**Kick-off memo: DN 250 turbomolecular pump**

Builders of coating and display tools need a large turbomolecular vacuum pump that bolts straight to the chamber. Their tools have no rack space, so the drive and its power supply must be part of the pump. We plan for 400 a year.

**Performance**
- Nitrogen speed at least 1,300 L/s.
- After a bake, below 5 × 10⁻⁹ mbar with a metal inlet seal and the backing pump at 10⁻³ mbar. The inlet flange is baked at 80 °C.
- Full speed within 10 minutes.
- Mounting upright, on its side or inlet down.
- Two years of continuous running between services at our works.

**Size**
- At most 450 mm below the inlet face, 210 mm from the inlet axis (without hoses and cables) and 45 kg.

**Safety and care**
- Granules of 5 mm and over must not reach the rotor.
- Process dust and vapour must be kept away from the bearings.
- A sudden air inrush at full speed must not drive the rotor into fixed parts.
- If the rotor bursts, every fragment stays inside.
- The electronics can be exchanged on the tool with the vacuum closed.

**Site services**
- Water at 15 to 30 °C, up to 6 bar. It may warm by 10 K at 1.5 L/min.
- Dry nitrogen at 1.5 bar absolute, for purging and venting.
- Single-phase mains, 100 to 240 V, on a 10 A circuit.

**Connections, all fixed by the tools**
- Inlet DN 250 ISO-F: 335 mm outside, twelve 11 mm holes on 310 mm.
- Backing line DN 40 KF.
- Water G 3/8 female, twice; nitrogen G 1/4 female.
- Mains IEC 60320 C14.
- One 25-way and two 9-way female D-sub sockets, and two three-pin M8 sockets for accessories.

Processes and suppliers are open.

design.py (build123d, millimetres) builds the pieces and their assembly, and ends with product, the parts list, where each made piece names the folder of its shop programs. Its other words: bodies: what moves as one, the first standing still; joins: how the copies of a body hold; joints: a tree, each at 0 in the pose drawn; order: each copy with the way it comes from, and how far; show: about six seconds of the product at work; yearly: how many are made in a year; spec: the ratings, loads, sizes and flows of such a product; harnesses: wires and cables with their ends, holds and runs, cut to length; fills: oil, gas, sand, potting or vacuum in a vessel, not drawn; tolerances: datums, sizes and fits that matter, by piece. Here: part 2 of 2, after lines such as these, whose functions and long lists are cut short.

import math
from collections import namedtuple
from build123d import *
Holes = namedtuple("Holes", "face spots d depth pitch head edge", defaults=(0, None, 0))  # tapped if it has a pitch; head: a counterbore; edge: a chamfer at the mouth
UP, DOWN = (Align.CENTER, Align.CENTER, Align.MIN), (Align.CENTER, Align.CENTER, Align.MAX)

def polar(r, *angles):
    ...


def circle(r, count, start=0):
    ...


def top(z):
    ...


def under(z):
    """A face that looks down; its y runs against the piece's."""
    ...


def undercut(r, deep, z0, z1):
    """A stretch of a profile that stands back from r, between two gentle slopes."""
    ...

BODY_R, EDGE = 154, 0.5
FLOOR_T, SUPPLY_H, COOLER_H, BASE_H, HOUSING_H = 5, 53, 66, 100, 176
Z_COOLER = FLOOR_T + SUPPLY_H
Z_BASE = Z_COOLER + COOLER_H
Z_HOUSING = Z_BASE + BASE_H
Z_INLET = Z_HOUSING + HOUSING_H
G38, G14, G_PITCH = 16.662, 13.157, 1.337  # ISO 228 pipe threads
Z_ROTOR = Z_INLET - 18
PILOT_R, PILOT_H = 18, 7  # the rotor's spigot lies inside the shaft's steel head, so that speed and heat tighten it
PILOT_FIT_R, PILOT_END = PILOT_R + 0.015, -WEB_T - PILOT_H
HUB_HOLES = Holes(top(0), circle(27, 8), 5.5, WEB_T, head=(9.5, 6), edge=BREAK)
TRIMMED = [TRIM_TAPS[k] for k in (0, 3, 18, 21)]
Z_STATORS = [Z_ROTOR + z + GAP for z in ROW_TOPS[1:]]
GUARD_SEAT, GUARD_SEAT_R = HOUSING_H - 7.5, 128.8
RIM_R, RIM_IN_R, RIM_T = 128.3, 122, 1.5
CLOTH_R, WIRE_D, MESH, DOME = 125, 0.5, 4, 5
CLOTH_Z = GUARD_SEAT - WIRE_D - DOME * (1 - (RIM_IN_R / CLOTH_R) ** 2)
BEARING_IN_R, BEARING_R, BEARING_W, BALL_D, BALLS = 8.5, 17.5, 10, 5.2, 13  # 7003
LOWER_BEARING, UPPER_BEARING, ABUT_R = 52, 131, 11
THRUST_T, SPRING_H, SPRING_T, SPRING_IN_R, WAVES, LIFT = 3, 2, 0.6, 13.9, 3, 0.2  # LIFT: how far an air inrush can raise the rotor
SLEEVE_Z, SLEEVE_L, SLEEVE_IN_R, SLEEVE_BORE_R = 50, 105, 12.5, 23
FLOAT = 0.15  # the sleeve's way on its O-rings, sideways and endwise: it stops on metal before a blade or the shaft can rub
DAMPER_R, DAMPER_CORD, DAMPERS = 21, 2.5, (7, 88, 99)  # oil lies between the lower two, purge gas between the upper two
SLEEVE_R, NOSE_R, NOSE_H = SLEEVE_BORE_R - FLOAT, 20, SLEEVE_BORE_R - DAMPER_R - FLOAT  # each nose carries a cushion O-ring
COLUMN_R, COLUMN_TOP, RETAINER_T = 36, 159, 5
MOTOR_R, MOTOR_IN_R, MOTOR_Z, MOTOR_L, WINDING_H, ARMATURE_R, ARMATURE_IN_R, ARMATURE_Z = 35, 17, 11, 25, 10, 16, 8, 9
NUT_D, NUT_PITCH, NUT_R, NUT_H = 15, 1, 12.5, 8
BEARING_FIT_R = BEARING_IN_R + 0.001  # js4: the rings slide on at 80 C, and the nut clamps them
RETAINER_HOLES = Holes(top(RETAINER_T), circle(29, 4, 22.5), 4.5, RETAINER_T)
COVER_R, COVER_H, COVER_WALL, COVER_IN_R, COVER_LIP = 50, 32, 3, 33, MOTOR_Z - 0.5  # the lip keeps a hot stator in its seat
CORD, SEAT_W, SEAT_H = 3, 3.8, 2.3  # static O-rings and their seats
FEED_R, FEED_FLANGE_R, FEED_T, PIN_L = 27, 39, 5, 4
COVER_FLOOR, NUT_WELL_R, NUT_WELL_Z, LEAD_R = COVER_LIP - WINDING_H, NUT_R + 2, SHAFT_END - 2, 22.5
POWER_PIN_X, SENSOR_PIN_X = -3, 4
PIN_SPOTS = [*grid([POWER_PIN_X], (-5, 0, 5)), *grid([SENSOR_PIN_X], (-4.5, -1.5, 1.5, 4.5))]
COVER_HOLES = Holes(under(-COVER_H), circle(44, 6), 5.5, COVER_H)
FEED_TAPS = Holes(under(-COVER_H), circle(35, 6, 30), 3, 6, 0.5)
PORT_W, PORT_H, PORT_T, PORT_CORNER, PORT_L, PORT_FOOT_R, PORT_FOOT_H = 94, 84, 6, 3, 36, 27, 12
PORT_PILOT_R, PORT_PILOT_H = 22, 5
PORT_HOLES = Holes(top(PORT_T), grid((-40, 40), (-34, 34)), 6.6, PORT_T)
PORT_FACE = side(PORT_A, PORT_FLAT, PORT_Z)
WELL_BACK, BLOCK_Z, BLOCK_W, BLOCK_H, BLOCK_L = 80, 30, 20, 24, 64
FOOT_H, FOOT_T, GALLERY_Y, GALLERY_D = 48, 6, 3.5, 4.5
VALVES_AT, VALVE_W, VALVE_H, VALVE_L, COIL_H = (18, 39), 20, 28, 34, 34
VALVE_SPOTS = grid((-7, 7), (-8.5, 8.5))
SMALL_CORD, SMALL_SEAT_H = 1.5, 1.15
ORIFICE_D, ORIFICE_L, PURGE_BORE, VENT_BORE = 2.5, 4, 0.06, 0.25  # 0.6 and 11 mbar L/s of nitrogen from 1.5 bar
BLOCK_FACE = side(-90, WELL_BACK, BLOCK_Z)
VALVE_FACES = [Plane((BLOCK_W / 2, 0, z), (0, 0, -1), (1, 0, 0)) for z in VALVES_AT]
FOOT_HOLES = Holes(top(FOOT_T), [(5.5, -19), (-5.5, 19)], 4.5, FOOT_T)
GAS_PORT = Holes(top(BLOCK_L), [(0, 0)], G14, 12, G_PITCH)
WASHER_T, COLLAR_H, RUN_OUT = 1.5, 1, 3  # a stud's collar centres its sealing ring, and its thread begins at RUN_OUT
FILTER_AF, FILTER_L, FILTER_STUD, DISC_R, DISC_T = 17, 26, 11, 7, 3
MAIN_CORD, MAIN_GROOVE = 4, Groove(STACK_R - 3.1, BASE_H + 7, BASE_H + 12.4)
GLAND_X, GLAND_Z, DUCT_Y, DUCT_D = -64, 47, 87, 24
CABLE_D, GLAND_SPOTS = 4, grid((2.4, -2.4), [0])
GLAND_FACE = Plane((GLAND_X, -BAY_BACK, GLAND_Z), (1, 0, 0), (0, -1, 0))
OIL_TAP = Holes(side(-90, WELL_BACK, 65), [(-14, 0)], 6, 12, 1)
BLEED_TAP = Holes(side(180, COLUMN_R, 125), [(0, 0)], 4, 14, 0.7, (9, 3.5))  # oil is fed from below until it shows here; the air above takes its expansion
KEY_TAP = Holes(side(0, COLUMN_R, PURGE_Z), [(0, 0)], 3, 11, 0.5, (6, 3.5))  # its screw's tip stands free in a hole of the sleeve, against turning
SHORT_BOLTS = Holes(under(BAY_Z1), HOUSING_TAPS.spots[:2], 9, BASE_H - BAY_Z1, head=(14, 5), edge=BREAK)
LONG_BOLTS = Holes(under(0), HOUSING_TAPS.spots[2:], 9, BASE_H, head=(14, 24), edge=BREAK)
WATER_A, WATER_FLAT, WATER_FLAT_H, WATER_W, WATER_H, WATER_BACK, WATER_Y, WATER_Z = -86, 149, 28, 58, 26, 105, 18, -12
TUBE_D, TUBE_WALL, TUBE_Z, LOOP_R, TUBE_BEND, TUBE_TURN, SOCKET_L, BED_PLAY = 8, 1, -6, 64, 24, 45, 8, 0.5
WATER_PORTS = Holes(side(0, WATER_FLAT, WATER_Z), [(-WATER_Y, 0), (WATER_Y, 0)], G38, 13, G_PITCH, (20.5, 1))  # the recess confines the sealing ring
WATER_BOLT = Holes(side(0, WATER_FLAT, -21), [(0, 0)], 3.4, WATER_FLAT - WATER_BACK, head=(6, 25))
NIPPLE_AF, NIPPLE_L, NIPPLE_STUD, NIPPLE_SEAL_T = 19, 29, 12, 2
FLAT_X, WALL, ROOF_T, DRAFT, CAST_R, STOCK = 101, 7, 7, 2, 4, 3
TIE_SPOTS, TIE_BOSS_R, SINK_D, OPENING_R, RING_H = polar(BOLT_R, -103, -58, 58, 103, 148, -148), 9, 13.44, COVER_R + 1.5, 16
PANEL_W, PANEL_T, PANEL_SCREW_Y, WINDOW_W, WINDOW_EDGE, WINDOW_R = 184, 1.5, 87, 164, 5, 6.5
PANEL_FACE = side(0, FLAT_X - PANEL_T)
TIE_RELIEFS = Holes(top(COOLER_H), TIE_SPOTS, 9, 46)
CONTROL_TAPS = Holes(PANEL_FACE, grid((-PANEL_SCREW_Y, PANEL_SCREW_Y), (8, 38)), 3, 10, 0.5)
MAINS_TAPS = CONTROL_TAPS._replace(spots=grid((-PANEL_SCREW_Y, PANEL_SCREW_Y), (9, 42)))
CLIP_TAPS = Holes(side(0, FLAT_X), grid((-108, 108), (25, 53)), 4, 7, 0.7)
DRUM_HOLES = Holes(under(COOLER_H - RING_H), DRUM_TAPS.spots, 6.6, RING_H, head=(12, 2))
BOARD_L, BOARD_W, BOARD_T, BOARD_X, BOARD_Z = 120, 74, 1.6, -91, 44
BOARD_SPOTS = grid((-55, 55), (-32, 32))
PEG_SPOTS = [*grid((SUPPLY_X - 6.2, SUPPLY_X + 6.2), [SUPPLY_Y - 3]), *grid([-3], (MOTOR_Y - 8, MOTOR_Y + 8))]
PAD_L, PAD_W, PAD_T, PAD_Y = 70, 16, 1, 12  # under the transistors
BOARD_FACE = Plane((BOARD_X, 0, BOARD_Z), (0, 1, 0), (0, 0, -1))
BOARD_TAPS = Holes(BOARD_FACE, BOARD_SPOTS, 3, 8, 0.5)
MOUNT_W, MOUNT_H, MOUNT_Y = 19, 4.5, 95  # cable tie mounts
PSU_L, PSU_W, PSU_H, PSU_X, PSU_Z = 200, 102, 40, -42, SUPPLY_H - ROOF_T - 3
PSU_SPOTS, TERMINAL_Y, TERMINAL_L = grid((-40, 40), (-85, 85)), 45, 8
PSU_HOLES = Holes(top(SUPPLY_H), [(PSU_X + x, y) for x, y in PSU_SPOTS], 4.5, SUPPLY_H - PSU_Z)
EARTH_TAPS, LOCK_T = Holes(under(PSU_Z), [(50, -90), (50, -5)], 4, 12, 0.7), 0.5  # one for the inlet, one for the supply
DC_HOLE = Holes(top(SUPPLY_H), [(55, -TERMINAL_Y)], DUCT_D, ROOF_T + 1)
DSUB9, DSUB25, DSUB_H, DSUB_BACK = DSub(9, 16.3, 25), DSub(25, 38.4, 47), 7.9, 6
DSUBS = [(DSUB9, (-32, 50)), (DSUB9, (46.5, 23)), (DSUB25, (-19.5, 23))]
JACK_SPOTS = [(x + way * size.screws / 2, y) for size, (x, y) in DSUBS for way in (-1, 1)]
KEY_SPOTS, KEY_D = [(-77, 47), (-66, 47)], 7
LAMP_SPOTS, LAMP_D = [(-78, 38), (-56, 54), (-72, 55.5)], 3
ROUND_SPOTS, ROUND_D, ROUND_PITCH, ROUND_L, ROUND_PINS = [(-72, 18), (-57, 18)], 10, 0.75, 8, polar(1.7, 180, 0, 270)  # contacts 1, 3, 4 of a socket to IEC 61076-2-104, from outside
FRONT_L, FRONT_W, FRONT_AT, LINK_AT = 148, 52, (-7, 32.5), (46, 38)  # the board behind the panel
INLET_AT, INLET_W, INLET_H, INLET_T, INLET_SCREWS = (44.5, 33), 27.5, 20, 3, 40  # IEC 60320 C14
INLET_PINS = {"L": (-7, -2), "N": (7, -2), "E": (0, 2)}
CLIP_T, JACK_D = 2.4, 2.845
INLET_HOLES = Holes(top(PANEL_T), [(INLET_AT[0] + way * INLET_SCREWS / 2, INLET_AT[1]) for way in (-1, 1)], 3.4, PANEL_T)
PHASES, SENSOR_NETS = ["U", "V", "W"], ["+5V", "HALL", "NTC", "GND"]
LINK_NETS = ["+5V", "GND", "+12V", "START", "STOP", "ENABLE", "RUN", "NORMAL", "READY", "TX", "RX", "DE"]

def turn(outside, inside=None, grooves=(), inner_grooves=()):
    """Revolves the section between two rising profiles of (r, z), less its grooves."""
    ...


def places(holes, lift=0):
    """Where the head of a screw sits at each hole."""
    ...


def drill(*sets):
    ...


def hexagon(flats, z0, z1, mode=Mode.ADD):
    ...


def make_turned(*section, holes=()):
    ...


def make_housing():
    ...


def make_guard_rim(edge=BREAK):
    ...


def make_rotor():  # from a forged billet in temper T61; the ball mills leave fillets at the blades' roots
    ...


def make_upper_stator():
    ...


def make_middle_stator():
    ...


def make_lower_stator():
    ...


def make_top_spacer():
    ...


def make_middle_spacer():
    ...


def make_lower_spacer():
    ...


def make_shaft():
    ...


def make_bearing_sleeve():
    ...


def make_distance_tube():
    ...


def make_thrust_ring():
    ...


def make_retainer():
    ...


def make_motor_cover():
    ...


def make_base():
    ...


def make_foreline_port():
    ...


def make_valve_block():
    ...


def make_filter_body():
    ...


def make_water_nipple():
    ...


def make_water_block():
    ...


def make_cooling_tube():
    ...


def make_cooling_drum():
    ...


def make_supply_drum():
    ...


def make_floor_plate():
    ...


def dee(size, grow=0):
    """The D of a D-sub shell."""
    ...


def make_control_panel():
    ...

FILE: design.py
def make_mains_panel():
    with BuildPart() as panel:
        with BuildSketch():
            with Locations((0, SUPPLY_H / 2)):
                RectangleRounded(PANEL_W, SUPPLY_H - 0.6, 1)
            with Locations(INLET_AT):
                RectangleRounded(INLET_W, INLET_H, 2, mode=Mode.SUBTRACT)
            with Locations(*MAINS_TAPS.spots, *INLET_HOLES.spots):
                Circle(1.7, mode=Mode.SUBTRACT)
        extrude(amount=PANEL_T)
    return panel.part


def make_converter_board():
    with BuildPart() as board:
        with BuildSketch():
            Rectangle(BOARD_L, BOARD_W)
            with Locations(*BOARD_SPOTS):
                Circle(1.6, mode=Mode.SUBTRACT)
            with Locations(*PEG_SPOTS):
                Circle(1.5, mode=Mode.SUBTRACT)
        extrude(amount=BOARD_T)
    return board.part


def make_panel_board():
    with BuildPart() as board:
        with BuildSketch(), Locations(FRONT_AT):
            RectangleRounded(FRONT_L, FRONT_W, 5)
        extrude(amount=BOARD_T)
    return board.part


# Bought parts

def make_guard_cloth():  # the wires cross without going over and under
    """Warp and weft on a shallow dome whose edge lies on z = 0."""
    ball = (CLOTH_R ** 2 + DOME ** 2) / (2 * DOME)
    count, wires = int(RIM_IN_R / MESH), []
    for k in range(-count, count + 1):
        half, radius = math.sqrt(CLOTH_R ** 2 - (k * MESH) ** 2), math.sqrt(ball ** 2 - (k * MESH) ** 2)
        with BuildPart() as wire:
            with BuildLine(Plane.XZ.offset(k * MESH)) as arch:
                RadiusArc((-half, WIRE_D / 2), (half, WIRE_D / 2), radius)
            with BuildSketch(arch.line ^ 0):
                Circle(WIRE_D / 2)
            sweep()
        wires += [wire.part.solid(), Rot(Z=90) * wire.part.solid()]
    return Compound(wires)


def make_socket_screw(d, length):  # ISO 4762
    head, key = {3: (5.5, 2.5), 4: (7, 3), 5: (8.5, 4), 6: (10, 5), 8: (13, 6)}[d]
    with BuildPart() as screw:
        turn([(0.38 * d, -length), (d / 2, 0.12 * d - length), (d / 2, 0), (head / 2, 0), (head / 2, 0.9 * d), (0.45 * head, d)])
        hexagon(key, 0.45 * d, d, Mode.SUBTRACT)
    return screw.part


def make_vented_screw(d, length):
    with BuildPart() as screw:
        add(make_socket_screw(d, length))
        Hole(0.5)
    return screw.part


def make_trim_screw():  # ISO 4026 M4 x 5, vented
    with BuildPart() as screw:
        turn([(1.5, -5), (2, -4.5), (2, 0)], [(0.5, -5), (0.5, 0)])
        hexagon(2, -2.5, 0, Mode.SUBTRACT)
    return screw.part


def make_sunk_screw(d, length):  # ISO 10642
    with BuildPart() as screw:
        turn([(0.4 * d, -length), (d / 2, 0.1 * d - length), (d / 2, -0.62 * d), (1.12 * d, 0)])
        hexagon(d / 1.5, -0.5 * d, 0, Mode.SUBTRACT)
    return screw.part


def make_button_screw(d, length):  # ISO 7380
    with BuildPart() as screw:
        turn([(0.38 * d, -length), (d / 2, 0.12 * d - length), (d / 2, 0), (0.95 * d, 0), (0.95 * d, 0.12 * d), (0.75 * d, 0.4 * d), (0.48 * d, 0.55 * d)])
        hexagon(d / 2 + 0.5, 0.15 * d, d, Mode.SUBTRACT)
    return screw.part


def make_jack_screw():
    with BuildPart() as screw:
        hexagon(4.75, 0, 4.8)
        Cylinder(JACK_D / 2, 5.5, align=DOWN)
        drill(Holes(top(4.8), [(0, 0)], JACK_D, 4))
    return screw.part


def make_inlet_nut():  # ISO 10511 M3
    with BuildPart() as nut:
        hexagon(5.5, 0, 2.4)
        turn([(2.6, 2.4), (2.2, 4)])
        Hole(1.5)
    return nut.part


def make_washer(bore, outside, thick):
    return make_turned([(outside / 2, 0), (outside / 2, thick)], [(bore / 2, 0), (bore / 2, thick)])


def make_lock_washer():
    with BuildPart() as washer:
        add(make_washer(4.3, 8, LOCK_T))
        with PolarLocations(4, 8):
            Box(2, 1.2, LOCK_T, align=UP, mode=Mode.SUBTRACT)
    return washer.part


def make_o_ring(bore, cord):
    with BuildPart() as ring:
        Torus((bore + cord) / 2, cord / 2)
    return ring.part


def make_bearing_outer():
    """Its thick face lies on z = 0."""
    mean = (BEARING_IN_R + BEARING_R) / 2
    with BuildPart() as ring:
        turn([(BEARING_R - 0.3, 0), (BEARING_R, 0.3), (BEARING_R, BEARING_W - 0.3), (BEARING_R - 0.3, BEARING_W)],
             [(mean + 1, 0), (mean + 1, BEARING_W / 2), (mean + 2.4, BEARING_W / 2), (mean + 2.4, BEARING_W)])
        with Locations((0, 0, BEARING_W / 2)):
            Torus(mean, 0.52 * BALL_D, mode=Mode.SUBTRACT)
    return ring.part


def make_bearing_inner():  # with its balls and cage
    mean = (BEARING_IN_R + BEARING_R) / 2
    with BuildPart() as ring:
        add(make_washer(2 * BEARING_IN_R, 2 * mean - 3.1, BEARING_W))
        add(Pos(Z=1) * make_washer(2 * mean - 1.2, 2 * mean + 1.2, BEARING_W - 2))  # cage
        with Locations((0, 0, BEARING_W / 2)), PolarLocations(mean, BALLS):
            Sphere(BALL_D / 2)
    return ring.part


def make_preload_spring():
    wave = (SPRING_H + 0.2 - SPRING_T) / 2  # it presses into its seat
    rims = [Edge.make_spline([(*spot, wave + wave * math.cos(math.radians(10 * WAVES * k))) for k, spot in enumerate(circle(r, 36))], periodic=True)
            for r in (SPRING_IN_R, BEARING_R - 0.2)]
    with BuildPart() as spring:
        extrude(Face.make_surface_from_curves(*rims), SPRING_T, dir=(0, 0, 1))
    return spring.part


def make_motor_stator():
    with BuildPart() as stator:
        add(make_washer(2 * MOTOR_IN_R, 2 * MOTOR_R, MOTOR_L))
        add(Pos(Z=-WINDING_H) * make_washer(2 * MOTOR_IN_R + 4, 2 * MOTOR_R - 8, MOTOR_L + 2 * WINDING_H))
    return stator.part


def make_motor_armature():
    long = LOWER_BEARING - ARMATURE_Z
    return make_turned([(ARMATURE_R, 0), (ARMATURE_R, MOTOR_L + 4), (ABUT_R, MOTOR_L + 4), (ABUT_R, long)], [(ARMATURE_IN_R, 0), (ARMATURE_IN_R, long)])


def make_shaft_nut():
    with BuildPart() as nut:
        add(make_washer(NUT_D, 2 * NUT_R, NUT_H))
        with PolarLocations(NUT_R, 3):
            Box(4, 3, NUT_H, align=UP, mode=Mode.SUBTRACT)
    return nut.part


def make_feedthrough():
    with BuildPart() as plug:
        turn([(FEED_FLANGE_R, -FEED_T), (FEED_FLANGE_R, 0), (FEED_R - 0.1, 0), (FEED_R - 0.1, FEED_T)])
        with Locations(*PIN_SPOTS):
            Cylinder(0.8, 2 * (FEED_T + PIN_L))
        drill(Holes(under(-FEED_T), FEED_TAPS.spots, 3.4, FEED_T))
    return plug.part


def make_valve_body():
    with BuildPart() as valve:
        Box(VALVE_W, VALVE_H, VALVE_L, align=UP)
        fillet(valve.edges().filter_by(Axis.Z), 1)
        drill(Holes(top(VALVE_L), VALVE_SPOTS, 3.2, VALVE_L), Holes(top(VALVE_L), [(0, 0)], 3, 3, head=(7, 1)),
              Holes(under(0), [(0, -GALLERY_Y), (0, GALLERY_Y)], 2, 8, head=(6, SMALL_SEAT_H)))
    return valve.part


def make_valve_coil():
    with BuildPart() as coil:
        with Locations((0, (VALVE_H + COIL_H) / 2)):
            Box(VALVE_W, COIL_H, VALVE_L, align=UP)
        fillet(coil.edges().filter_by(Axis.Y), 2)
    return coil.part


def barbs(r, proud, z0, z1):
    """A shank that is pushed downward into a hole of this radius, with two barbs."""
    step, shank = (z1 - z0) / 3, r - 0.1
    return [(shank, z0), (r + proud, z0 + step), (shank, z0 + step), (r + proud, z1 - step), (shank, z1 - step), (shank, z1)]


def make_orifice(bore):
    return make_turned(barbs(ORIFICE_D / 2, 0.08, -ORIFICE_L, 0), [(0.6, -ORIFICE_L), (0.6, -0.3), (bore / 2, -0.3), (bore / 2, 0)])


def make_cable_gland():
    with BuildPart() as gland:
        turn([(8, -6), (8, 0), (8, 12), (6, 14)])
        hexagon(18, 0, 3)
        hexagon(17, 5, 11)
        drill(Holes(under(-6), [(0, 0)], 10, 12), Holes(top(14), GLAND_SPOTS, CABLE_D, 8))
    return gland.part


def make_hole_cap():
    return make_turned([*barbs(TIE_RELIEFS.d / 2, 0.2, -6, 0), (7, 0), (7, 0.5), (6, 1)], [(3.5, -6), (3.5, -0.5), (0, -0.5), (0, 0.5), (2, 1)])


def make_cable_bush():
    r, end = DUCT_D / 2, -ROOF_T - 2
    return make_turned([*barbs(r, 0.2, end, 0), (r + 2, 0), (r + 2, 1.5)], undercut(r - 0.8, -1.2, end, 1.5))


def make_cable_clip():
    """The screw is at the origin and the loop hangs below it."""
    with BuildPart() as clip:
        with BuildSketch(Plane.YZ):
            with Locations((-3, 1.2)):
                Rectangle(16, CLIP_T)
            with Locations((-11, 4.2)):
                Circle(4.2)
                Circle(3, mode=Mode.SUBTRACT)
        extrude(amount=5, both=True)
        Hole(2.2)
    return clip.part


def make_tie_mount():
    with BuildPart() as mount:
        Box(MOUNT_W, MOUNT_W, 1.5, align=UP)
        Box(8, 5, MOUNT_H, align=UP)
        with Locations((0, 0, 1.5)):
            Box(4.5, 5, 1.8, align=UP, mode=Mode.SUBTRACT)
    return mount.part


def make_thermal_pad():
    with BuildPart() as pad:
        Box(PAD_L, PAD_W, PAD_T + 0.25, align=DOWN)
    return pad.part


def make_power_supply():
    with BuildPart() as supply:
        Box(PSU_W, PSU_L, PSU_H, align=DOWN)
        with Locations(*[(PSU_W / 2, y, -PSU_H / 2) for y in (-TERMINAL_Y, TERMINAL_Y)]):
            Box(2 * TERMINAL_L, 30, 16)
        drill(Holes(top(0), PSU_SPOTS, 4, 9))
    return supply.part


def make_mains_inlet():
    with BuildPart() as inlet:
        with BuildSketch():
            RectangleRounded(31, 24, 3)
            SlotCenterToCenter(INLET_SCREWS, 9)
        extrude(amount=INLET_T)
        with BuildSketch():
            RectangleRounded(INLET_W - 0.4, INLET_H - 0.4, 2.3)
        extrude(amount=-16)
        with BuildSketch(top(INLET_T)):
            Polygon((-12.3, -8.3), (12.3, -8.3), (12.3, 3.3), (7.3, 8.3), (-7.3, 8.3), (-12.3, 3.3), align=None)
        extrude(amount=-16.5, mode=Mode.SUBTRACT)
        with Locations(*[(x, y, 1.5) for x, y in INLET_PINS.values()]):
            Box(2, 4, 16, align=DOWN)
        with Locations(*[(x, y, -16) for x, y in INLET_PINS.values()]):
            Box(0.8, 4.8, 8, align=DOWN)
        with Locations(top(INLET_T)), GridLocations(INLET_SCREWS, 0, 2, 1):
            CounterSinkHole(1.7, 3.36, counter_sink_angle=90)
    return inlet.part


def make_dsub_shell(size):
    with BuildPart() as shell:
        Box(size.screws + 6, 12.5, DSUB_BACK, align=DOWN)
        extrude(dee(size, 0.2) - dee(size, -0.3), 6, dir=(0, 0, 1))
        drill(Holes(top(0), [(-size.screws / 2, 0), (size.screws / 2, 0)], JACK_D, 5.5))
    return shell.part


def make_dsub_insert(size):
    with BuildPart() as insert:
        extrude(dee(size, -0.3), 6, dir=(0, 0, 1))
        drill(Holes(top(6), [(1.385 * (k - size.pins // 2), 1.42 * (-1) ** k) for k in range(size.pins)], 1.2, 5))
    return insert.part


def make_round_socket():
    with BuildPart() as socket:
        turn([(ROUND_D / 2, -DSUB_BACK), (ROUND_D / 2, -2), (6.5, -2), (6.5, 0), (ROUND_D / 2, 0), (ROUND_D / 2, ROUND_L)])
        drill(Holes(top(ROUND_L), [(0, 0)], 8, ROUND_L))
    return socket.part


def make_round_insert():
    with BuildPart() as insert:
        turn([(4, 0), (4, 1), (2.7, 1), (2.7, ROUND_L)])
        drill(Holes(top(ROUND_L), ROUND_PINS, 1, 5))
    return insert.part


def make_round_nut():
    with BuildPart() as nut:
        hexagon(12, 0, 2.5)
        Hole(ROUND_D / 2)
    return nut.part


def make_key():  # switch and moving key in one piece
    return make_turned([(4.5, -DSUB_BACK), (4.5, -1), (KEY_D / 2, -1), (KEY_D / 2, 3), (KEY_D / 2 - EDGE, 3.5)])


def make_lamp():
    return make_turned([(1.9, -DSUB_BACK), (1.9, -1), (LAMP_D / 2, -1), (LAMP_D / 2, 2.2), (0.7, 3)])


# Where the pieces sit
at_supply, at_cooler, at_base, at_housing, at_rotor = (Pos(Z=z) for z in (FLOOR_T, Z_COOLER, Z_BASE, Z_HOUSING, Z_ROTOR))
at_port, at_block, at_gland = (at_base * face.location for face in (PORT_FACE, BLOCK_FACE, GLAND_FACE))
at_water, at_feed, at_retainer = at_base * Rot(Z=WATER_A), at_base * Pos(Z=-COVER_H), at_base * Pos(Z=COLUMN_TOP)
at_control, at_mains, at_board = at_cooler * PANEL_FACE.location, at_supply * PANEL_FACE.location, at_cooler * BOARD_FACE.location
at_mounts = [Pos(0, MOUNT_Y) * under(Z_BASE - ROOF_T).location, Pos(10, -TERMINAL_Y, Z_COOLER)]
at_valves = [at_block * face.location for face in VALVE_FACES]
at_bearings = [at_base * Pos(Z=UPPER_BEARING), at_base * Pos(Z=LOWER_BEARING + BEARING_W) * Rot(X=180)]


def seated(at, holes, piece, lift=0):
    return [at * place * piece for place in places(holes, lift)]


def halves(levels, piece):
    return [Pos(Z=z) * Rot(Z=angle) * piece for z in levels for angle in (0, 180)]


def copies(spots, piece, at=Location()):
    return [at * Pos(spot) * piece for spot in spots]


if __name__ == "__main__":
    assembly = Compound(children=[
        at_base * make_base(),  # Base-1
        at_housing * make_housing(),  # Housing-1
        at_housing * Pos(Z=GUARD_SEAT) * make_guard_rim(),  # Guard rim-1
        at_housing * Pos(Z=CLOTH_Z) * make_guard_cloth(),  # Guard cloth-1
        at_rotor * make_rotor(),  # Rotor-1
        *seated(at_rotor, HUB_HOLES, make_vented_screw(5, 35)),  # Hub screw
        *[at_rotor * places(tap, -EDGE)[0] * make_trim_screw() for tap in TRIMMED],  # Trim screw
        *halves(Z_STATORS[:1], make_upper_stator()),  # Upper stator
        *halves(Z_STATORS[1:3], make_middle_stator()),  # Middle stator
        *halves(Z_STATORS[3:], make_lower_stator()),  # Lower stator
        Pos(Z=Z_STATORS[0]) * make_top_spacer(),  # Top spacer-1
        *copies([(0, 0, z) for z in Z_STATORS[1:3]], make_middle_spacer()),  # Middle spacer
        *copies([(0, 0, z) for z in Z_STATORS[3:]], make_lower_spacer()),  # Lower spacer
        at_base * Pos(Z=(MAIN_GROOVE.z0 + MAIN_GROOVE.z1) / 2) * make_o_ring(2 * MAIN_GROOVE.r, MAIN_CORD),  # Main O-ring-1
        *seated(at_base, SHORT_BOLTS, make_socket_screw(8, 20)),  # Short housing screw
        *seated(at_base, LONG_BOLTS, make_socket_screw(8, 90)),  # Long housing screw
        at_base * make_shaft(),  # Shaft-1
        *at_bearings * make_bearing_outer(),  # Bearing outer ring
        *at_bearings * make_bearing_inner(),  # Bearing inner ring
        at_base * Pos(Z=LOWER_BEARING + BEARING_W) * make_distance_tube(),  # Distance tube-1
        at_base * Pos(Z=LOWER_BEARING + BEARING_W) * make_thrust_ring(),  # Thrust ring-1
        at_base * Pos(Z=LOWER_BEARING + BEARING_W + THRUST_T) * make_preload_spring(),  # Preload spring-1
        at_base * Pos(Z=SLEEVE_Z) * make_bearing_sleeve(),  # Bearing sleeve-1
        *copies([(0, 0, SLEEVE_Z + z) for z in DAMPERS], make_o_ring(2 * DAMPER_R, DAMPER_CORD), at_base),  # Damper O-ring
        *copies([(0, 0, SLEEVE_Z + z) for z in ((NOSE_H - FLOAT) / 2, SLEEVE_L - (NOSE_H - FLOAT) / 2)], make_o_ring(2 * NOSE_R, DAMPER_CORD), at_base),  # Cushion O-ring
        *seated(at_base, KEY_TAP, make_socket_screw(3, 12)),  # Sleeve stop screw
        at_retainer * make_retainer(),  # Retainer-1
        *seated(at_retainer, RETAINER_HOLES, make_vented_screw(4, 12)),  # Retainer screw
        *seated(at_base, OIL_TAP, make_washer(6.2, 10, 1)),  # Oil screw seal
        *seated(at_base, OIL_TAP, make_socket_screw(6, 10), 1),  # Oil screw
        *seated(at_base, BLEED_TAP, make_washer(4.2, 8, 1)),  # Bleed screw seal
        *seated(at_base, BLEED_TAP, make_button_screw(4, 8), 1),  # Bleed screw
        at_base * Pos(Z=MOTOR_Z) * make_motor_stator(),  # Motor stator-1
        at_base * Pos(Z=ARMATURE_Z) * make_motor_armature(),  # Motor armature-1
        at_base * Pos(Z=ARMATURE_Z - NUT_H) * make_shaft_nut(),  # Shaft nut-1
        at_base * make_motor_cover(),  # Motor cover-1
        at_base * Pos(Z=SEAT_H / 2) * make_o_ring(2 * MOTOR_R, CORD),  # Cover O-ring-1
        *seated(at_base, COVER_HOLES, make_socket_screw(5, 40)),  # Cover screw
        at_feed * make_feedthrough(),  # Feedthrough-1
        at_feed * Pos(Z=SEAT_H / 2) * make_o_ring(2 * FEED_R, CORD),  # Feedthrough O-ring-1
        *seated(at_base, FEED_TAPS, make_socket_screw(3, 10), FEED_T),  # Feedthrough screw
        at_port * make_foreline_port(),  # Foreline port-1
        at_port * Pos(Z=-SEAT_H / 2) * make_o_ring(2 * PORT_PILOT_R, CORD),  # Port O-ring-1
        *seated(at_port, PORT_HOLES, make_socket_screw(6, 16)),  # Port screw
        at_block * make_valve_block(),  # Valve block-1
        at_block * Pos(0, GALLERY_Y, SMALL_SEAT_H / 2) * make_o_ring(7, SMALL_CORD),  # Block O-ring-1
        *seated(at_block, FOOT_HOLES, make_socket_screw(4, 12)),  # Block screw
        at_valves[0] * Pos(0, GALLERY_Y, -EDGE) * make_orifice(PURGE_BORE),  # Purge orifice-1
        at_valves[1] * Pos(0, GALLERY_Y, -EDGE) * make_orifice(VENT_BORE),  # Vent orifice-1
        *at_valves * make_valve_body(),  # Solenoid valve
        *at_valves * make_valve_coil(),  # Valve coil
        *[at * Pos(0, y, SMALL_SEAT_H / 2) * make_o_ring(3, SMALL_CORD) for at in at_valves for y in (-GALLERY_Y, GALLERY_Y)],  # Valve O-ring
        *[at * Pos(x, y, VALVE_L) * make_socket_screw(3, 40) for at in at_valves for x, y in VALVE_SPOTS],  # Valve screw
        at_block * Pos(Z=BLOCK_L) * make_washer(13.3, 17, WASHER_T),  # Filter seal-1
        at_block * Pos(Z=BLOCK_L + WASHER_T) * make_filter_body(),  # Filter body-1
        at_block * Pos(Z=BLOCK_L + WASHER_T + FILTER_L - DISC_T - 1) * make_washer(0, 2 * DISC_R, DISC_T),  # Filter disc-1
        at_gland * make_cable_gland(),  # Cable gland-1
        at_cooler * make_cooling_drum(),  # Cooling drum-1
        *seated(at_cooler, DRUM_HOLES, make_socket_screw(6, 25)),  # Drum screw
        *copies(TIE_SPOTS[:2], make_hole_cap(), at_base),  # Hole cap
        at_water * make_water_block(),  # Water block-1
        at_water * Pos(Z=TUBE_Z) * make_cooling_tube(),  # Cooling tube-1
        *seated(at_water, WATER_BOLT, make_socket_screw(3, 25)),  # Water block screw
        *seated(at_water, WATER_PORTS, make_washer(16.8, 20, NIPPLE_SEAL_T)),  # Nipple seal
        *seated(at_water, WATER_PORTS, make_water_nipple(), NIPPLE_SEAL_T),  # Water nipple
        at_board * make_converter_board(),  # Converter board-1
        at_board * Pos(0, PAD_Y) * make_thermal_pad(),  # Thermal pad-1
        *seated(at_cooler, BOARD_TAPS, make_button_screw(3, 8), BOARD_T),  # Board screw
        *at_mounts * make_tie_mount(),  # Tie mount
        at_control * make_control_panel(),  # Control panel-1
        at_control * Pos(Z=-DSUB_BACK - BOARD_T) * make_panel_board(),  # Panel board-1
        *copies([at for size, at in DSUBS[:2]], make_dsub_shell(DSUB9), at_control),  # Serial socket
        *copies([at for size, at in DSUBS[:2]], make_dsub_insert(DSUB9), at_control),  # Serial socket insert
        at_control * Pos(DSUBS[2][1]) * make_dsub_shell(DSUB25),  # Remote socket-1
        at_control * Pos(DSUBS[2][1]) * make_dsub_insert(DSUB25),  # Remote socket insert-1
        *copies(JACK_SPOTS, make_jack_screw(), at_control * Pos(Z=PANEL_T)),  # Jack screw
        *copies(ROUND_SPOTS, make_round_socket(), at_control),  # Accessory socket
        *copies(ROUND_SPOTS, make_round_insert(), at_control),  # Accessory socket insert
        *copies(ROUND_SPOTS, make_round_nut(), at_control * Pos(Z=PANEL_T)),  # Accessory socket nut
        *copies(KEY_SPOTS, make_key(), at_control),  # Key switch
        *copies(LAMP_SPOTS, make_lamp(), at_control),  # Status lamp
        *seated(at_cooler, CONTROL_TAPS, make_button_screw(3, 6), PANEL_T),  # Panel screw
        *seated(at_supply, MAINS_TAPS, make_button_screw(3, 6), PANEL_T),  # Panel screw
        *seated(at_cooler, CLIP_TAPS, make_cable_clip()),  # Cable clip
        *seated(at_cooler, CLIP_TAPS, make_button_screw(4, 8), CLIP_T),  # Clip screw
        at_supply * make_supply_drum(),  # Supply drum-1
        *seated(at_supply, DC_HOLE, make_cable_bush()),  # Cable bush
        at_supply * Pos(PSU_X, 0, PSU_Z) * make_power_supply(),  # Power supply-1
        *seated(at_supply, PSU_HOLES, make_socket_screw(4, 16)),  # Supply screw
        *seated(at_supply, EARTH_TAPS, make_lock_washer()),  # Earth lock washer
        *seated(at_supply, EARTH_TAPS, make_button_screw(4, 8), LOCK_T),  # Earth screw
        at_mains * make_mains_panel(),  # Mains panel-1
        at_mains * Pos(*INLET_AT, PANEL_T) * make_mains_inlet(),  # Mains inlet-1
        *seated(at_mains, INLET_HOLES, make_sunk_screw(3, 10), INLET_T),  # Inlet screw
        *seated(at_mains, INLET_HOLES, Rot(X=180) * make_inlet_nut(), -PANEL_T),  # Inlet nut
        make_floor_plate(),  # Floor plate-1
        *copies(TIE_SPOTS, make_sunk_screw(6, 70), under(0).location),  # Tie screw
    ])


def many(name, last, first=1):
    return [f"{name}-{k}" for k in range(first, last + 1)]


def made(material, finish, *names, **more):
    return {name: {"folder": name.lower().replace(" ", "_"), "material": material, "finish": finish, **more} for name in names}


def unit(name, material, finish, grams, **more):
    return {"bought": name, "material": material, "finish": finish, "grams": grams, **more}


def stainless(name):
    return {"bought": name, "material": "stainless steel 304", "finish": "stainless"}


def seal(bore, cord):
    return {"bought": f"ORING {bore:g}x{cord:g}", "material": "rubber FKM", "finish": "black rubber"}


def thread(male, d, pitch, z0, z1, at=(0, 0)):
    return {"male": male, "d": d, "pitch": pitch, "from": [*at, z0], "to": [*at, z1]}


def put(names, way=None, travel=None):
    return {"put": [names] if isinstance(names, str) else names, **({"from": way, "travel": travel} if way else {})}


def dsub(name, size):
    sold = f"D-sub socket {size.pins}-way, straight, for board"
    return {name: unit(sold, "steel", "nickel", size.pins / 2, threads=[thread(False, JACK_D, 0.635, 0, -5.5, (x, 0)) for x in (-size.screws / 2, size.screws / 2)]),
            name + " insert": unit(sold, "PBT-GF30", "#c0281e plastic", 1)}


BEARING = "angular contact bearing 7003, 17 x 35 x 10, 15 deg, P4, ceramic balls, vacuum grease"

MOTOR_AMPS = 15  # the converter's limit; so wound, the motor gives 42 V back at full speed
MOTOR = f"frameless brushless motor 70 x 25, 2 poles, 48 V 500 W 30000 rpm, 0.2 Nm at {MOTOR_AMPS} A, balanced, vacuum potted, with Hall sensor and thermistor"
VALVE = "solenoid valve 2/2, flange mount 20 mm, 12 V DC 4 W, closed at rest, FKM seat"
ROUND = "circular connector M8 A, 3 pins, rear mount M10 x 0.75, for board, 60 V, 3 A"
ABOVE, BELOW, FRONT, BACK, RIGHT, LEFT = [0, 0, 1], [0, 0, -1], [0, -1, 0], [0, 1, 0], [1, 0, 0], [-1, 0, 0]
PORT_WAY, WATER_WAY = list(PORT_FACE.z_dir), [*polar(1, WATER_A)[0], 0]
STAGES = [(many(f"{stator} stator", 2 * k, 2 * k - 1), f"{spacer} spacer-{k}")
          for stator, spacer, count in (("Upper", "Top", 1), ("Middle", "Middle", 2), ("Lower", "Lower", 4)) for k in range(1, count + 1)]
ORIFICES = ["Purge orifice-1", "Vent orifice-1"]
ON_PANEL_BOARD = [*many("Serial socket", 2), "Remote socket-1", *many("Accessory socket", 2), *many("Key switch", 2), *many("Status lamp", 3)]


def end(on, by, at, out, pitch=3, **more):
    return {"on": on, "by": by, "at": at, "out": out, "row": BACK, "pitch": pitch, **more}


def socket(ref, board="Converter board-1"):
    return {"board": board, "ref": ref}


def tie(k, **more):
    return {"tie": {"tie": f"Tie mount-{k}", "at": (at_mounts[k - 1] * Pos(Z=MOUNT_H + 3)).position, "along": RIGHT, **more}}


def lug(k, out):  # it lies between the earth screw's head and washer, where no gap is drawn for it
    return {"on": f"Earth screw-{k}", "by": "ring M4", "at": (at_supply * places(EARTH_TAPS)[k - 1]).position, "out": out, "row": BELOW}


def loom(name, after, first, way, last, nets, wire, amps, **more):
    """Wires from pin to like pin between two ends."""
    colours = ["red", "black", "yellow", "blue", "white", "green", "orange", "grey", "violet", "brown", "pink", "white"]
    return {"name": name, "after": after, "ends": {"a": first, "b": last}, "runs": [["a", *way, "b"]], **more,
            "wires": [[net, f"a.{k}", f"b.{k}", f"{wire} {colour}", amps] for k, (net, colour) in enumerate(zip(nets, colours), 1)]}


# Wiring
Z_WINDING, Z_PINS_IN, Z_PINS_OUT = Z_BASE + MOTOR_Z - WINDING_H, Z_BASE - COVER_H + FEED_T + PIN_L, Z_BASE - COVER_H - FEED_T - PIN_L
TERMINAL_X, TERMINAL_Z, Z_LOOMS = PSU_X + PSU_W / 2 + TERMINAL_L, FLOOR_T + PSU_Z - PSU_H / 2, Z_COOLER + 10
PHASE_AMPS, SUPPLY_AMPS = round(MOTOR_AMPS * math.sqrt(2 / 3), 1), 12.5  # rms: a phase conducts for two thirds of the time
HARNESSES = [
    loom("Winding leads", "Motor cover-1", end("Motor stator-1", "lead", [0, LEAD_R, Z_WINDING], BELOW, 2.1), [85, [0, LEAD_R, 114], [-18, 10, 104], [-18, -8, 110]],
         end("Feedthrough-1", "solder", [POWER_PIN_X, 0, Z_PINS_IN], ABOVE, 5), PHASES, "AWG16 PTFE", PHASE_AMPS),
    loom("Sensor leads", "Motor cover-1", end("Motor stator-1", "lead", [0, -LEAD_R, Z_WINDING], BELOW, 1), [85, [0, -LEAD_R, 114], [18, -10, 104], [18, 8, 110]],
         end("Feedthrough-1", "solder", [SENSOR_PIN_X, 0, Z_PINS_IN], ABOVE), SENSOR_NETS, "AWG26 PTFE", 0.02),
    loom("Motor", "@cooler", end("Feedthrough-1", "solder", [POWER_PIN_X, 0, Z_PINS_OUT], BELOW, 5), [78, [-33, 0, Z_LOOMS - 5]], socket("J2"), PHASES, "AWG16 PTFE", PHASE_AMPS),
    loom("Sensors", "@cooler", end("Feedthrough-1", "solder", [SENSOR_PIN_X, 0, Z_PINS_OUT], BELOW), [120, [-30, 30, Z_LOOMS]], socket("J3"), SENSOR_NETS, "AWG26", 0.02),
    loom("Panel link", "@cooler", socket("J4"), [130, [-70, 80, Z_LOOMS + 10], "tie", 135, [55, 70, 95]], socket("J1", "Panel board-1"), LINK_NETS, "AWG26", 0.3, holds=tie(1)),
    {"name": "Supply", "after": "@supply",  # tied on the open drum; its loop lets that drum stand a hand's width off while the plug goes in or out
     "ends": {"supply": end("Power supply-1", "ferrule", [TERMINAL_X, -TERMINAL_Y, TERMINAL_Z], RIGHT, 8), "board": {**socket("J1"), "after": "@controls"}},
     "holds": tie(2, after="Tie mount-2"),
     "runs": [["supply", 110, [*DC_HOLE.spots[0], Z_COOLER - 4], "tie", 220, *([x, y, Z_LOOMS - 3] for x, y in ((-18, -65), (-20, -120), (-55, -120), (-58, -70))), "board"]],
     "wires": [["GND", "supply.2", "board.1", "AWG14 PTFE black", SUPPLY_AMPS], ["VIN", "supply.1", "board.2", "AWG14 PTFE red", SUPPLY_AMPS]]},
    {"name": "Mains", "after": "Earth screw-2",
     "ends": {"inlet": end("Mains inlet-1", "spade 4.8", (at_mains * Pos(*INLET_AT, -16)).position, LEFT,
                           pins={pin: (at_mains * Pos(*INLET_AT, -16) * Pos(spot)).position for pin, spot in INLET_PINS.items()}),
              "supply": end("Power supply-1", "ferrule", [TERMINAL_X, TERMINAL_Y, TERMINAL_Z], RIGHT, 8),
              "earth": lug(1, FRONT), "bond": lug(2, BACK)},
     "runs": [["inlet", 58, "supply"], ["inlet", 65, "earth"], ["supply", 55, "bond"]],
     "wires": [["L", "inlet.L", "supply.2", "0.75 mm2 brown", 7], ["N", "inlet.N", "supply.3", "0.75 mm2 blue", 7],
               ["PE", "inlet.E", "earth.1", "0.75 mm2 green-yellow"], ["PE", "supply.1", "bond.1", "0.75 mm2 green-yellow"]]},
    *[{"name": f"{valve.title()} valve", "after": "@cooler",
       "ends": {"coil": end(f"Valve coil-{k + 1}", "lead", (at_valves[k] * Pos(0, VALVE_H / 2 + COIL_H - 8)).position, LEFT),
                "board": {**socket(f"J{5 + k}"), "fitted_in_place": True, "keyed": "labels"}},
       "holds": {"gland": {"by": "Cable gland-1", "at": (at_gland * Pos(*GLAND_SPOTS[k], 10)).position, "along": BACK}},
       "runs": [["coil", *loop, "gland", 175, *([GLAND_X + GLAND_SPOTS[k][0], y - DUCT_Y, Z_BASE + z] for y, z in ((-6, GLAND_Z - 4), (0, 0))),
                 [-80 - 10 * k, -72, Z_LOOMS], "board"]],
       "cables": [{"kind": "2x0.25 cable", "d": CABLE_D, "from": "coil", "to": "board", "cores": [["+12V", "1", "1", "red", 0.35], [f"{valve}_COIL", "2", "2", "black", 0.35]]}]}
      for k, (valve, loop) in enumerate((("PURGE", [140, [-18, -108, 172], [-32, -126, 148], [-54, -136, 156]]), ("VENT", [145, [-16, -126, 172], [-34, -140, 143], [-60, -140, 152]])))]]

product = {
    "name": "Turbomolecular pump DN 250",
    "yearly": 400,
    "pieces": {
        **made("aluminium 6061-T6", "aluminium", "Housing", "Base", "Top spacer", "Middle spacer", "Lower spacer", "Upper stator", "Middle stator", "Lower stator",
               "Retainer", "Motor cover", "Foreline port"),
        **made("aluminium 6061-T6", "aluminium", "Valve block", threads=[thread(False, G14, G_PITCH, BLOCK_L, BLOCK_L - GAS_PORT.depth)]),
        **made("aluminium 2618", "aluminium", "Rotor"),
        **made("aluminium 5052-H32", "aluminium", "Control panel", "Mains panel", "Floor plate"),
        **made("aluminium A356", "aluminium", "Cooling drum", "Supply drum"),
        **made("stainless steel 304", "stainless", "Guard rim", "Cooling tube", "Distance tube", "Thrust ring"),
        **made("stainless steel 304", "stainless", "Filter body", threads=[thread(True, G14, G_PITCH, -RUN_OUT, -FILTER_STUD)]),
        **made("stainless steel 304", "stainless", "Water block", threads=[
            {"male": False, "d": G38, "pitch": G_PITCH, "from": [WATER_FLAT, y, WATER_Z], "to": [WATER_FLAT - WATER_PORTS.depth, y, WATER_Z]} for y in (-WATER_Y, WATER_Y)]),
        **made("stainless steel 420", "ground steel", "Bearing sleeve"),
        **made("alloy steel 42CrMo4", "ground steel", "Shaft"),
        **made("brass C360", "brass", "Water nipple", threads=[thread(True, G38, G_PITCH, -RUN_OUT, -NIPPLE_STUD)]),
        **made("FR4", "green", "Converter board", "Panel board"),
        "Guard cloth": unit("woven wire cloth 304, 4 mm pitch, 0.5 mm wire, disc 250", "stainless steel 304", "stainless", 38),
        "Bearing outer ring": unit(BEARING, "bearing steel 100Cr6", "ground steel", 18),
        "Bearing inner ring": unit(BEARING, "bearing steel 100Cr6", "ground steel", 16),
        "Preload spring": unit("bearing preload wave spring 34.6 x 27.8 x 0.6, 3 waves, free height 2.65, 127 N at 2", "stainless spring steel 301", "stainless", 1.6,
                               flexible=True),  # it also carries the rotor when the pump hangs inlet down
        "Motor stator": unit(MOTOR, "laminated steel and copper", "copper", 780),
        "Motor armature": unit(MOTOR, "steel sleeve with samarium-cobalt magnets", "steel", 160),
        "Shaft nut": unit("precision lock nut M15 x 1, 25 x 8, with locking pins", "alloy steel 42CrMo4", "steel", 19, threads=[thread(False, NUT_D, NUT_PITCH, 0, NUT_H)]),
        "Feedthrough": unit("electrical vacuum feedthrough, 7 glass-sealed pins, 15 A, flange 78", "stainless steel 304", "stainless", 270),
        "Solenoid valve": unit(VALVE, "PPS-GF40", "black plastic", 35),
        "Valve coil": unit(VALVE, "copper in epoxy", "#a8a08a plastic", 70),
        **{f"{name} orifice": unit(f"barbed press-in orifice 2.5 x 4, bore {bore}", "stainless steel 304", "stainless", 0.1)
           for name, bore in (("Purge", PURGE_BORE), ("Vent", VENT_BORE))},
        "Filter disc": unit("sintered filter disc 14 x 3, 20 um", "sintered stainless steel", "grey", 2),
        "Cable gland": unit("short cable gland M16 x 1.5, 14 high, insert for two 4 mm cables", "brass", "nickel", 16, threads=[thread(True, 16, 1.5, 0, -6)]),
        "Hole cap": unit("barbed push-in hole cap 9 mm, head 14", "LDPE", "#d8d8d4 plastic", 0.3),
        "Cable bush": unit("barbed push-in nylon cable bush 24 mm, bore 20", "PA6", "black plastic", 1.5),
        "Cable clip": unit("nylon P-clip 6 mm, 10 wide, M4", "PA6", "#ece4c8 plastic", 0.7),
        "Tie mount": unit("self-adhesive cable tie mount 19 x 19", "PA6", "white plastic", 0.7),
        "Thermal pad": unit("self-adhesive thermal gap pad 70 x 16 x 1.25, 3 W/mK", "silicone", "grey rubber", 3),
        "Power supply": unit("conduction-cooled power supply 100-240 V to 48 V 600 W, 200 x 102 x 40, with mains fuse and filter", "aluminium", "aluminium", 1100,
                             threads=[thread(False, 4, 0.7, 0, -9, at) for at in PSU_SPOTS]),
        "Mains inlet": unit("IEC appliance inlet C14, 10 A, screwed, 4.8 mm tabs", "PA6", "black plastic", 12),
        **dsub("Serial socket", DSUB9),
        **dsub("Remote socket", DSUB25),
        "Accessory socket": unit(ROUND, "brass", "nickel", 4.5, threads=[thread(True, ROUND_D, ROUND_PITCH, 0, ROUND_L), thread(False, 8, 1, 1, ROUND_L)]),
        "Accessory socket nut": unit("panel nut M10 x 0.75, 12 across flats", "brass", "nickel", 1, threads=[thread(False, ROUND_D, ROUND_PITCH, 0, 2.5)]),
        "Accessory socket insert": unit(ROUND, "PA6", "black plastic", 0.5),
        "Key switch": unit("tact switch with round key 7 mm, 9.5 high", "PA6", "light grey plastic", 0.6),
        "Status lamp": unit("LED 3 mm on spacer, 9 high", "PC", "#dfe8d8 plastic", 0.2),
        "Main O-ring": seal(260, MAIN_CORD),  # stretched 0.7% in its groove
        "Damper O-ring": seal(2 * DAMPER_R, DAMPER_CORD), "Cushion O-ring": seal(2 * NOSE_R, DAMPER_CORD),
        "Cover O-ring": seal(2 * MOTOR_R, CORD), "Feedthrough O-ring": seal(2 * FEED_R, CORD), "Port O-ring": seal(2 * PORT_PILOT_R, CORD),
        "Block O-ring": seal(7, SMALL_CORD), "Valve O-ring": seal(3, SMALL_CORD),
        "Oil screw seal": unit("flat sealing ring DIN 7603 6 x 10 x 1", "copper", "copper", 0.4),
        "Bleed screw seal": unit("flat sealing ring DIN 7603 4 x 8 x 1", "copper", "copper", 0.3),
        "Filter seal": unit("flat sealing ring DIN 7603 13 x 17 x 1.5, for G1/4", "aluminium 1050-H14", "aluminium", 0.4),
        "Nipple seal": unit("glass-filled polyamide sealing ring 16.8 x 20 x 2, for G3/8", "PA6-GF30", "white plastic", 0.3),
        "Hub screw": unit("vented socket screw M5 x 35, for vacuum", "stainless steel 304", "stainless", 7,
                          threads=[thread(True, 5, 0.8, -13, -35)]),  # locked by their preload over a grip of five diameters
        "Trim screw": unit("vented self-locking set screw M4 x 5, for vacuum", "stainless steel 304", "stainless", 0.3, threads=[thread(True, 4, 0.7, 0, -5)]),
        "Sleeve stop screw": stainless("ISO4762 M3x12"), "Bleed screw": stainless("ISO7380 M4x8"),
        "Retainer screw": unit("vented socket screw M4 x 12, for vacuum", "stainless steel 304", "stainless", 2, threads=[thread(True, 4, 0.7, 0, -12)]),
        "Short housing screw": {"bought": "ISO4762 M8x20"}, "Long housing screw": {"bought": "ISO4762 M8x90"},
        "Oil screw": {"bought": "ISO4762 M6x10"}, "Cover screw": {"bought": "ISO4762 M5x40"}, "Feedthrough screw": {"bought": "ISO4762 M3x10"},
        "Port screw": {"bought": "ISO4762 M6x16", "finish": "zinc steel"}, "Block screw": stainless("ISO4762 M4x12"), "Valve screw": stainless("ISO4762 M3x40"),
        "Drum screw": {"bought": "ISO4762 M6x25"}, "Water block screw": stainless("ISO4762 M3x25"), "Board screw": {"bought": "ISO7380 M3x8"},
        "Panel screw": stainless("ISO7380 M3x6"), "Clip screw": stainless("ISO7380 M4x8"), "Supply screw": {"bought": "ISO4762 M4x16"},
        "Earth screw": stainless("ISO7380 M4x8"), "Earth lock washer": unit("toothed lock washer DIN 6797 A 4.3", "stainless spring steel 301", "stainless", 0.1),
        "Inlet screw": stainless("ISO10642 M3x10"), "Inlet nut": {"bought": "ISO10511 M3"}, "Tie screw": {"bought": "ISO10642 M6x70"},
        "Jack screw": unit("D-sub jack screw 4-40 UNC", "brass", "nickel", 1, threads=[thread(True, JACK_D, 0.635, 0, -5.5)]),
    },
    "bodies": {"frame": ["Base-1"],  # the sleeve floats on its O-rings, and balls and cages go round at 0.4 of the rotor's speed
               "rotor": ["Rotor-1", *many("Hub screw", 8), *many("Trim screw", 4), "Shaft-1", *many("Bearing inner ring", 2), "Distance tube-1", "Motor armature-1", "Shaft nut-1"]},
    "joints": [{"name": "spin", "type": "hinge", "on": "frame", "moves": "rotor", "at": [0, 0, Z_BASE + UPPER_BEARING], "axis": BELOW}],
    "joins": [["Guard cloth-1", "Guard rim-1", "weld"],  # spot welds
              ["Guard rim-1", "Housing-1", "snap"], ["Motor armature-1", "Shaft-1", "press"],
              ["Rotor-1", "Shaft-1", "press"],  # cold: the hub screws take hold first, and draw the spigot home
              ["Motor stator-1", "Base-1", "press"],  # a shrink fit, with the base warmed to 130 C
              *[[orifice, "Valve block-1", "press"] for orifice in ORIFICES],
              ["Cooling tube-1", "Water block-1", "braze"], ["Cooling tube-1", "Cooling drum-1", "glue"],  # bedded in heat-conducting epoxy
              ["Filter disc-1", "Filter body-1", "press"],
              ["Thermal pad-1", "Cooling drum-1", "glue"], ["Tie mount-1", "Cooling drum-1", "glue"], ["Tie mount-2", "Supply drum-1", "glue"],  # self-adhesive
              *[[cap, "Cooling drum-1", "press"] for cap in many("Hole cap", 2)], ["Cable bush-1", "Supply drum-1", "press"],
              *[[ring, "Shaft-1", "press"] for ring in many("Bearing inner ring", 2)],
              *[[part.replace("-", " insert-"), part, "crimp"] for part in ON_PANEL_BOARD[:5]],  # sold joined; the round ones are moulded in
              *[[part, "Panel board-1", "solder"] for part in ON_PANEL_BOARD]],
    "order": [
        {"group": "sleeve", "steps": [  # the dampers and the main O-ring are stretched on
            put("Bearing sleeve-1"), put(many("Damper O-ring", 3), BELOW, 110), put("Cushion O-ring-1", BELOW, 10), put("Cushion O-ring-2", ABOVE, 10)]},
        {"group": "cartridge", "steps": [
            put("Shaft-1"), put("Retainer-1", BELOW, 180), put(["Bearing outer ring-1", "Bearing inner ring-1"], BELOW, 160), put("Distance tube-1", BELOW, 150),
            put("@sleeve", BELOW, 170), put("Preload spring-1", BELOW, 80), put("Thrust ring-1", BELOW, 80),
            put(["Bearing outer ring-2", "Bearing inner ring-2"], BELOW, 80), put("Motor armature-1", BELOW, 70), put("Shaft nut-1", BELOW, 20)]},
        put("Base-1"), put("Motor stator-1", BELOW, 60), put("@cartridge", ABOVE, 170), put("Sleeve stop screw-1", RIGHT, 20),
        {"put": many("Retainer screw", 2), "path": [[0, 0, 15], [0, 170, 0]]}, {"put": many("Retainer screw", 4, 3), "path": [[0, 0, 15], [0, -170, 0]]},
        put("Oil screw seal-1", FRONT, 90), put("Oil screw-1", FRONT, 90), put("Bleed screw seal-1", LEFT, 20), put("Bleed screw-1", LEFT, 20),
        put("Rotor-1", ABOVE, 130), put(many("Hub screw", 8), ABOVE, 50),
        *[put(f"Trim screw-{k}", list(tap.face.z_dir), 70) for k, tap in enumerate(TRIMMED, 1)],  # to 2 g mm a plane, run under a vacuum hood
        put("Main O-ring-1", ABOVE, 170),
        *[step for (back, front), spacer in STAGES[::-1] for step in (put(back, BACK, 160), put(front, FRONT, 160), put(spacer, ABOVE, 150))],
        put("Housing-1", ABOVE, 170), put([*many("Short housing screw", 2), *many("Long housing screw", 6)], BELOW, 130),
        put("Cover O-ring-1", BELOW, 10), put("Motor cover-1", BELOW, 20), put(many("Cover screw", 6), BELOW, 50),
        put("Feedthrough O-ring-1", BELOW, 10), put("Feedthrough-1", BELOW, 20), put(many("Feedthrough screw", 6), BELOW, 20),
        put("Port O-ring-1", PORT_WAY, 20), put("Foreline port-1", PORT_WAY, 20), put(many("Port screw", 4), PORT_WAY, 50),
        {"group": "valves", "steps": [
            put("Valve block-1"), put(ORIFICES, RIGHT, 10), put(many("Valve O-ring", 4), RIGHT, 10),
            *[put([f"Solenoid valve-{k}", f"Valve coil-{k}"], RIGHT, 50) for k in (1, 2)], put(many("Valve screw", 8), RIGHT, 50),
            put("Filter seal-1", FRONT, 10), put("Filter body-1", FRONT, 20), put("Filter disc-1", FRONT, 10), put("Block O-ring-1", BACK, 10)]},
        put("Cable gland-1", FRONT, 60), put("@valves", FRONT, 90), put(many("Block screw", 2), FRONT, 100),
        {"group": "water loop", "steps": [put("Cooling tube-1"), put("Water block-1", WATER_WAY, 20)]},
        {"group": "cooler", "steps": [
            put("Cooling drum-1"), put("@water loop", ABOVE, 40), put("Water block screw-1", WATER_WAY, 60), put(many("Nipple seal", 2), WATER_WAY, 10),
            put(many("Water nipple", 2), WATER_WAY, 20), put(many("Hole cap", 2), ABOVE, 15),
            put(["Thermal pad-1", "Tie mount-1"], BELOW, 60), put("Converter board-1", BELOW, 60), put(many("Board screw", 4), BELOW, 60)]},
        put("@cooler", BELOW, 60), put(many("Drum screw", 4), BELOW, 90),
        {"group": "controls", "steps": [
            put("Panel board-1"), *[put([part, part.replace("-", " insert-")], RIGHT, 30) for part in ON_PANEL_BOARD[:5]], put(ON_PANEL_BOARD[5:], RIGHT, 30),
            put("Control panel-1", RIGHT, 20), put([*many("Jack screw", 6), *many("Accessory socket nut", 2)], RIGHT, 20)]},
        put("@controls", RIGHT, 30), put(many("Panel screw", 4), RIGHT, 20), put(many("Cable clip", 4), RIGHT, 15), put(many("Clip screw", 4), RIGHT, 15),
        {"group": "mains", "steps": [
            put("Mains panel-1"), put("Mains inlet-1", RIGHT, 40), put(many("Inlet screw", 2), RIGHT, 20), put(many("Inlet nut", 2), LEFT, 30)]},
        {"group": "supply", "steps": [
            put("Supply drum-1"), put("Power supply-1", BELOW, 60), put([*many("Supply screw", 4), "Cable bush-1", "Tie mount-2"], ABOVE, 30), put("@mains", RIGHT, 40),
            put(many("Panel screw", 8, 5), RIGHT, 20), put(many("Earth lock washer", 2), BELOW, 60), put(many("Earth screw", 2), BELOW, 60)]},
        put("@supply", BELOW, 30), put("Floor plate-1", BELOW, 20), put(many("Tie screw", 6), BELOW, 80),
        {"group": "guard", "steps": [put("Guard rim-1"), put("Guard cloth-1", BELOW, 10)]},
        put("@guard", ABOVE, 20)],
    "fills": [{"in": "Base-1", "of": "PFPE oil", "litres": 0.007}],  # round the sleeve, up to the bleed screw
    "harnesses": HARNESSES,
    "tolerances": {"Rotor": {"features": [{"at": [PILOT_FIT_R, 0, PILOT_END + PILOT_H / 2], "size": "js6"}]},
                   "Shaft": {"features": [{"at": [BEARING_FIT_R, 0, z + BEARING_W / 2], "size": [-0.0025, 0.0025]} for z in (LOWER_BEARING, UPPER_BEARING)]}},  # js4
    "show": [{"move": {"spin": 120}, "seconds": 2}, {"move": {"spin": 1080}, "seconds": 4, "steady": True}],
    "spec": {
        "size": [None, None, Z_INLET], "grams": 42000, "rpm": 30000, "volts": 230, "watts": 700, "mbar": 3e-10, "bake_c": 100,  # mbar: baked, on a metal inlet seal
        "vacuum": ["Housing-1", "Base-1", "Motor cover-1", "Feedthrough-1", "Foreline port-1", "Valve block-1"],
        "wetted": ["Water block-1", "Cooling tube-1", *many("Water nipple", 2)],
        "mates": [["Housing-1", "ISO-F250 flange", [0, 0, Z_INLET], ABOVE], ["Foreline port-1", "KF40 flange", (at_port * Pos(Z=PORT_L)).position, PORT_WAY],
                  ["Water block-1", "G3/8"], ["Valve block-1", "G1/4"]],
        "flows": [{"of": "nitrogen", "in": [90, 0, Z_INLET - 12], "out": (at_port * Pos(Z=PORT_L - 4)).position},
                  {"of": "water", "bar": 6, "bore": 5, **{end: (at_water * place).position for end, place in zip(("in", "out"), places(WATER_PORTS, NIPPLE_L - 2))}}],
        "loads": [{"joint": "spin", "newton_metres": 0.2},  # the run-up torque; from 24000 rpm the converter holds the motor to 500 W
                  {"in": "Cooling tube-1", "bar": 6}]},
}
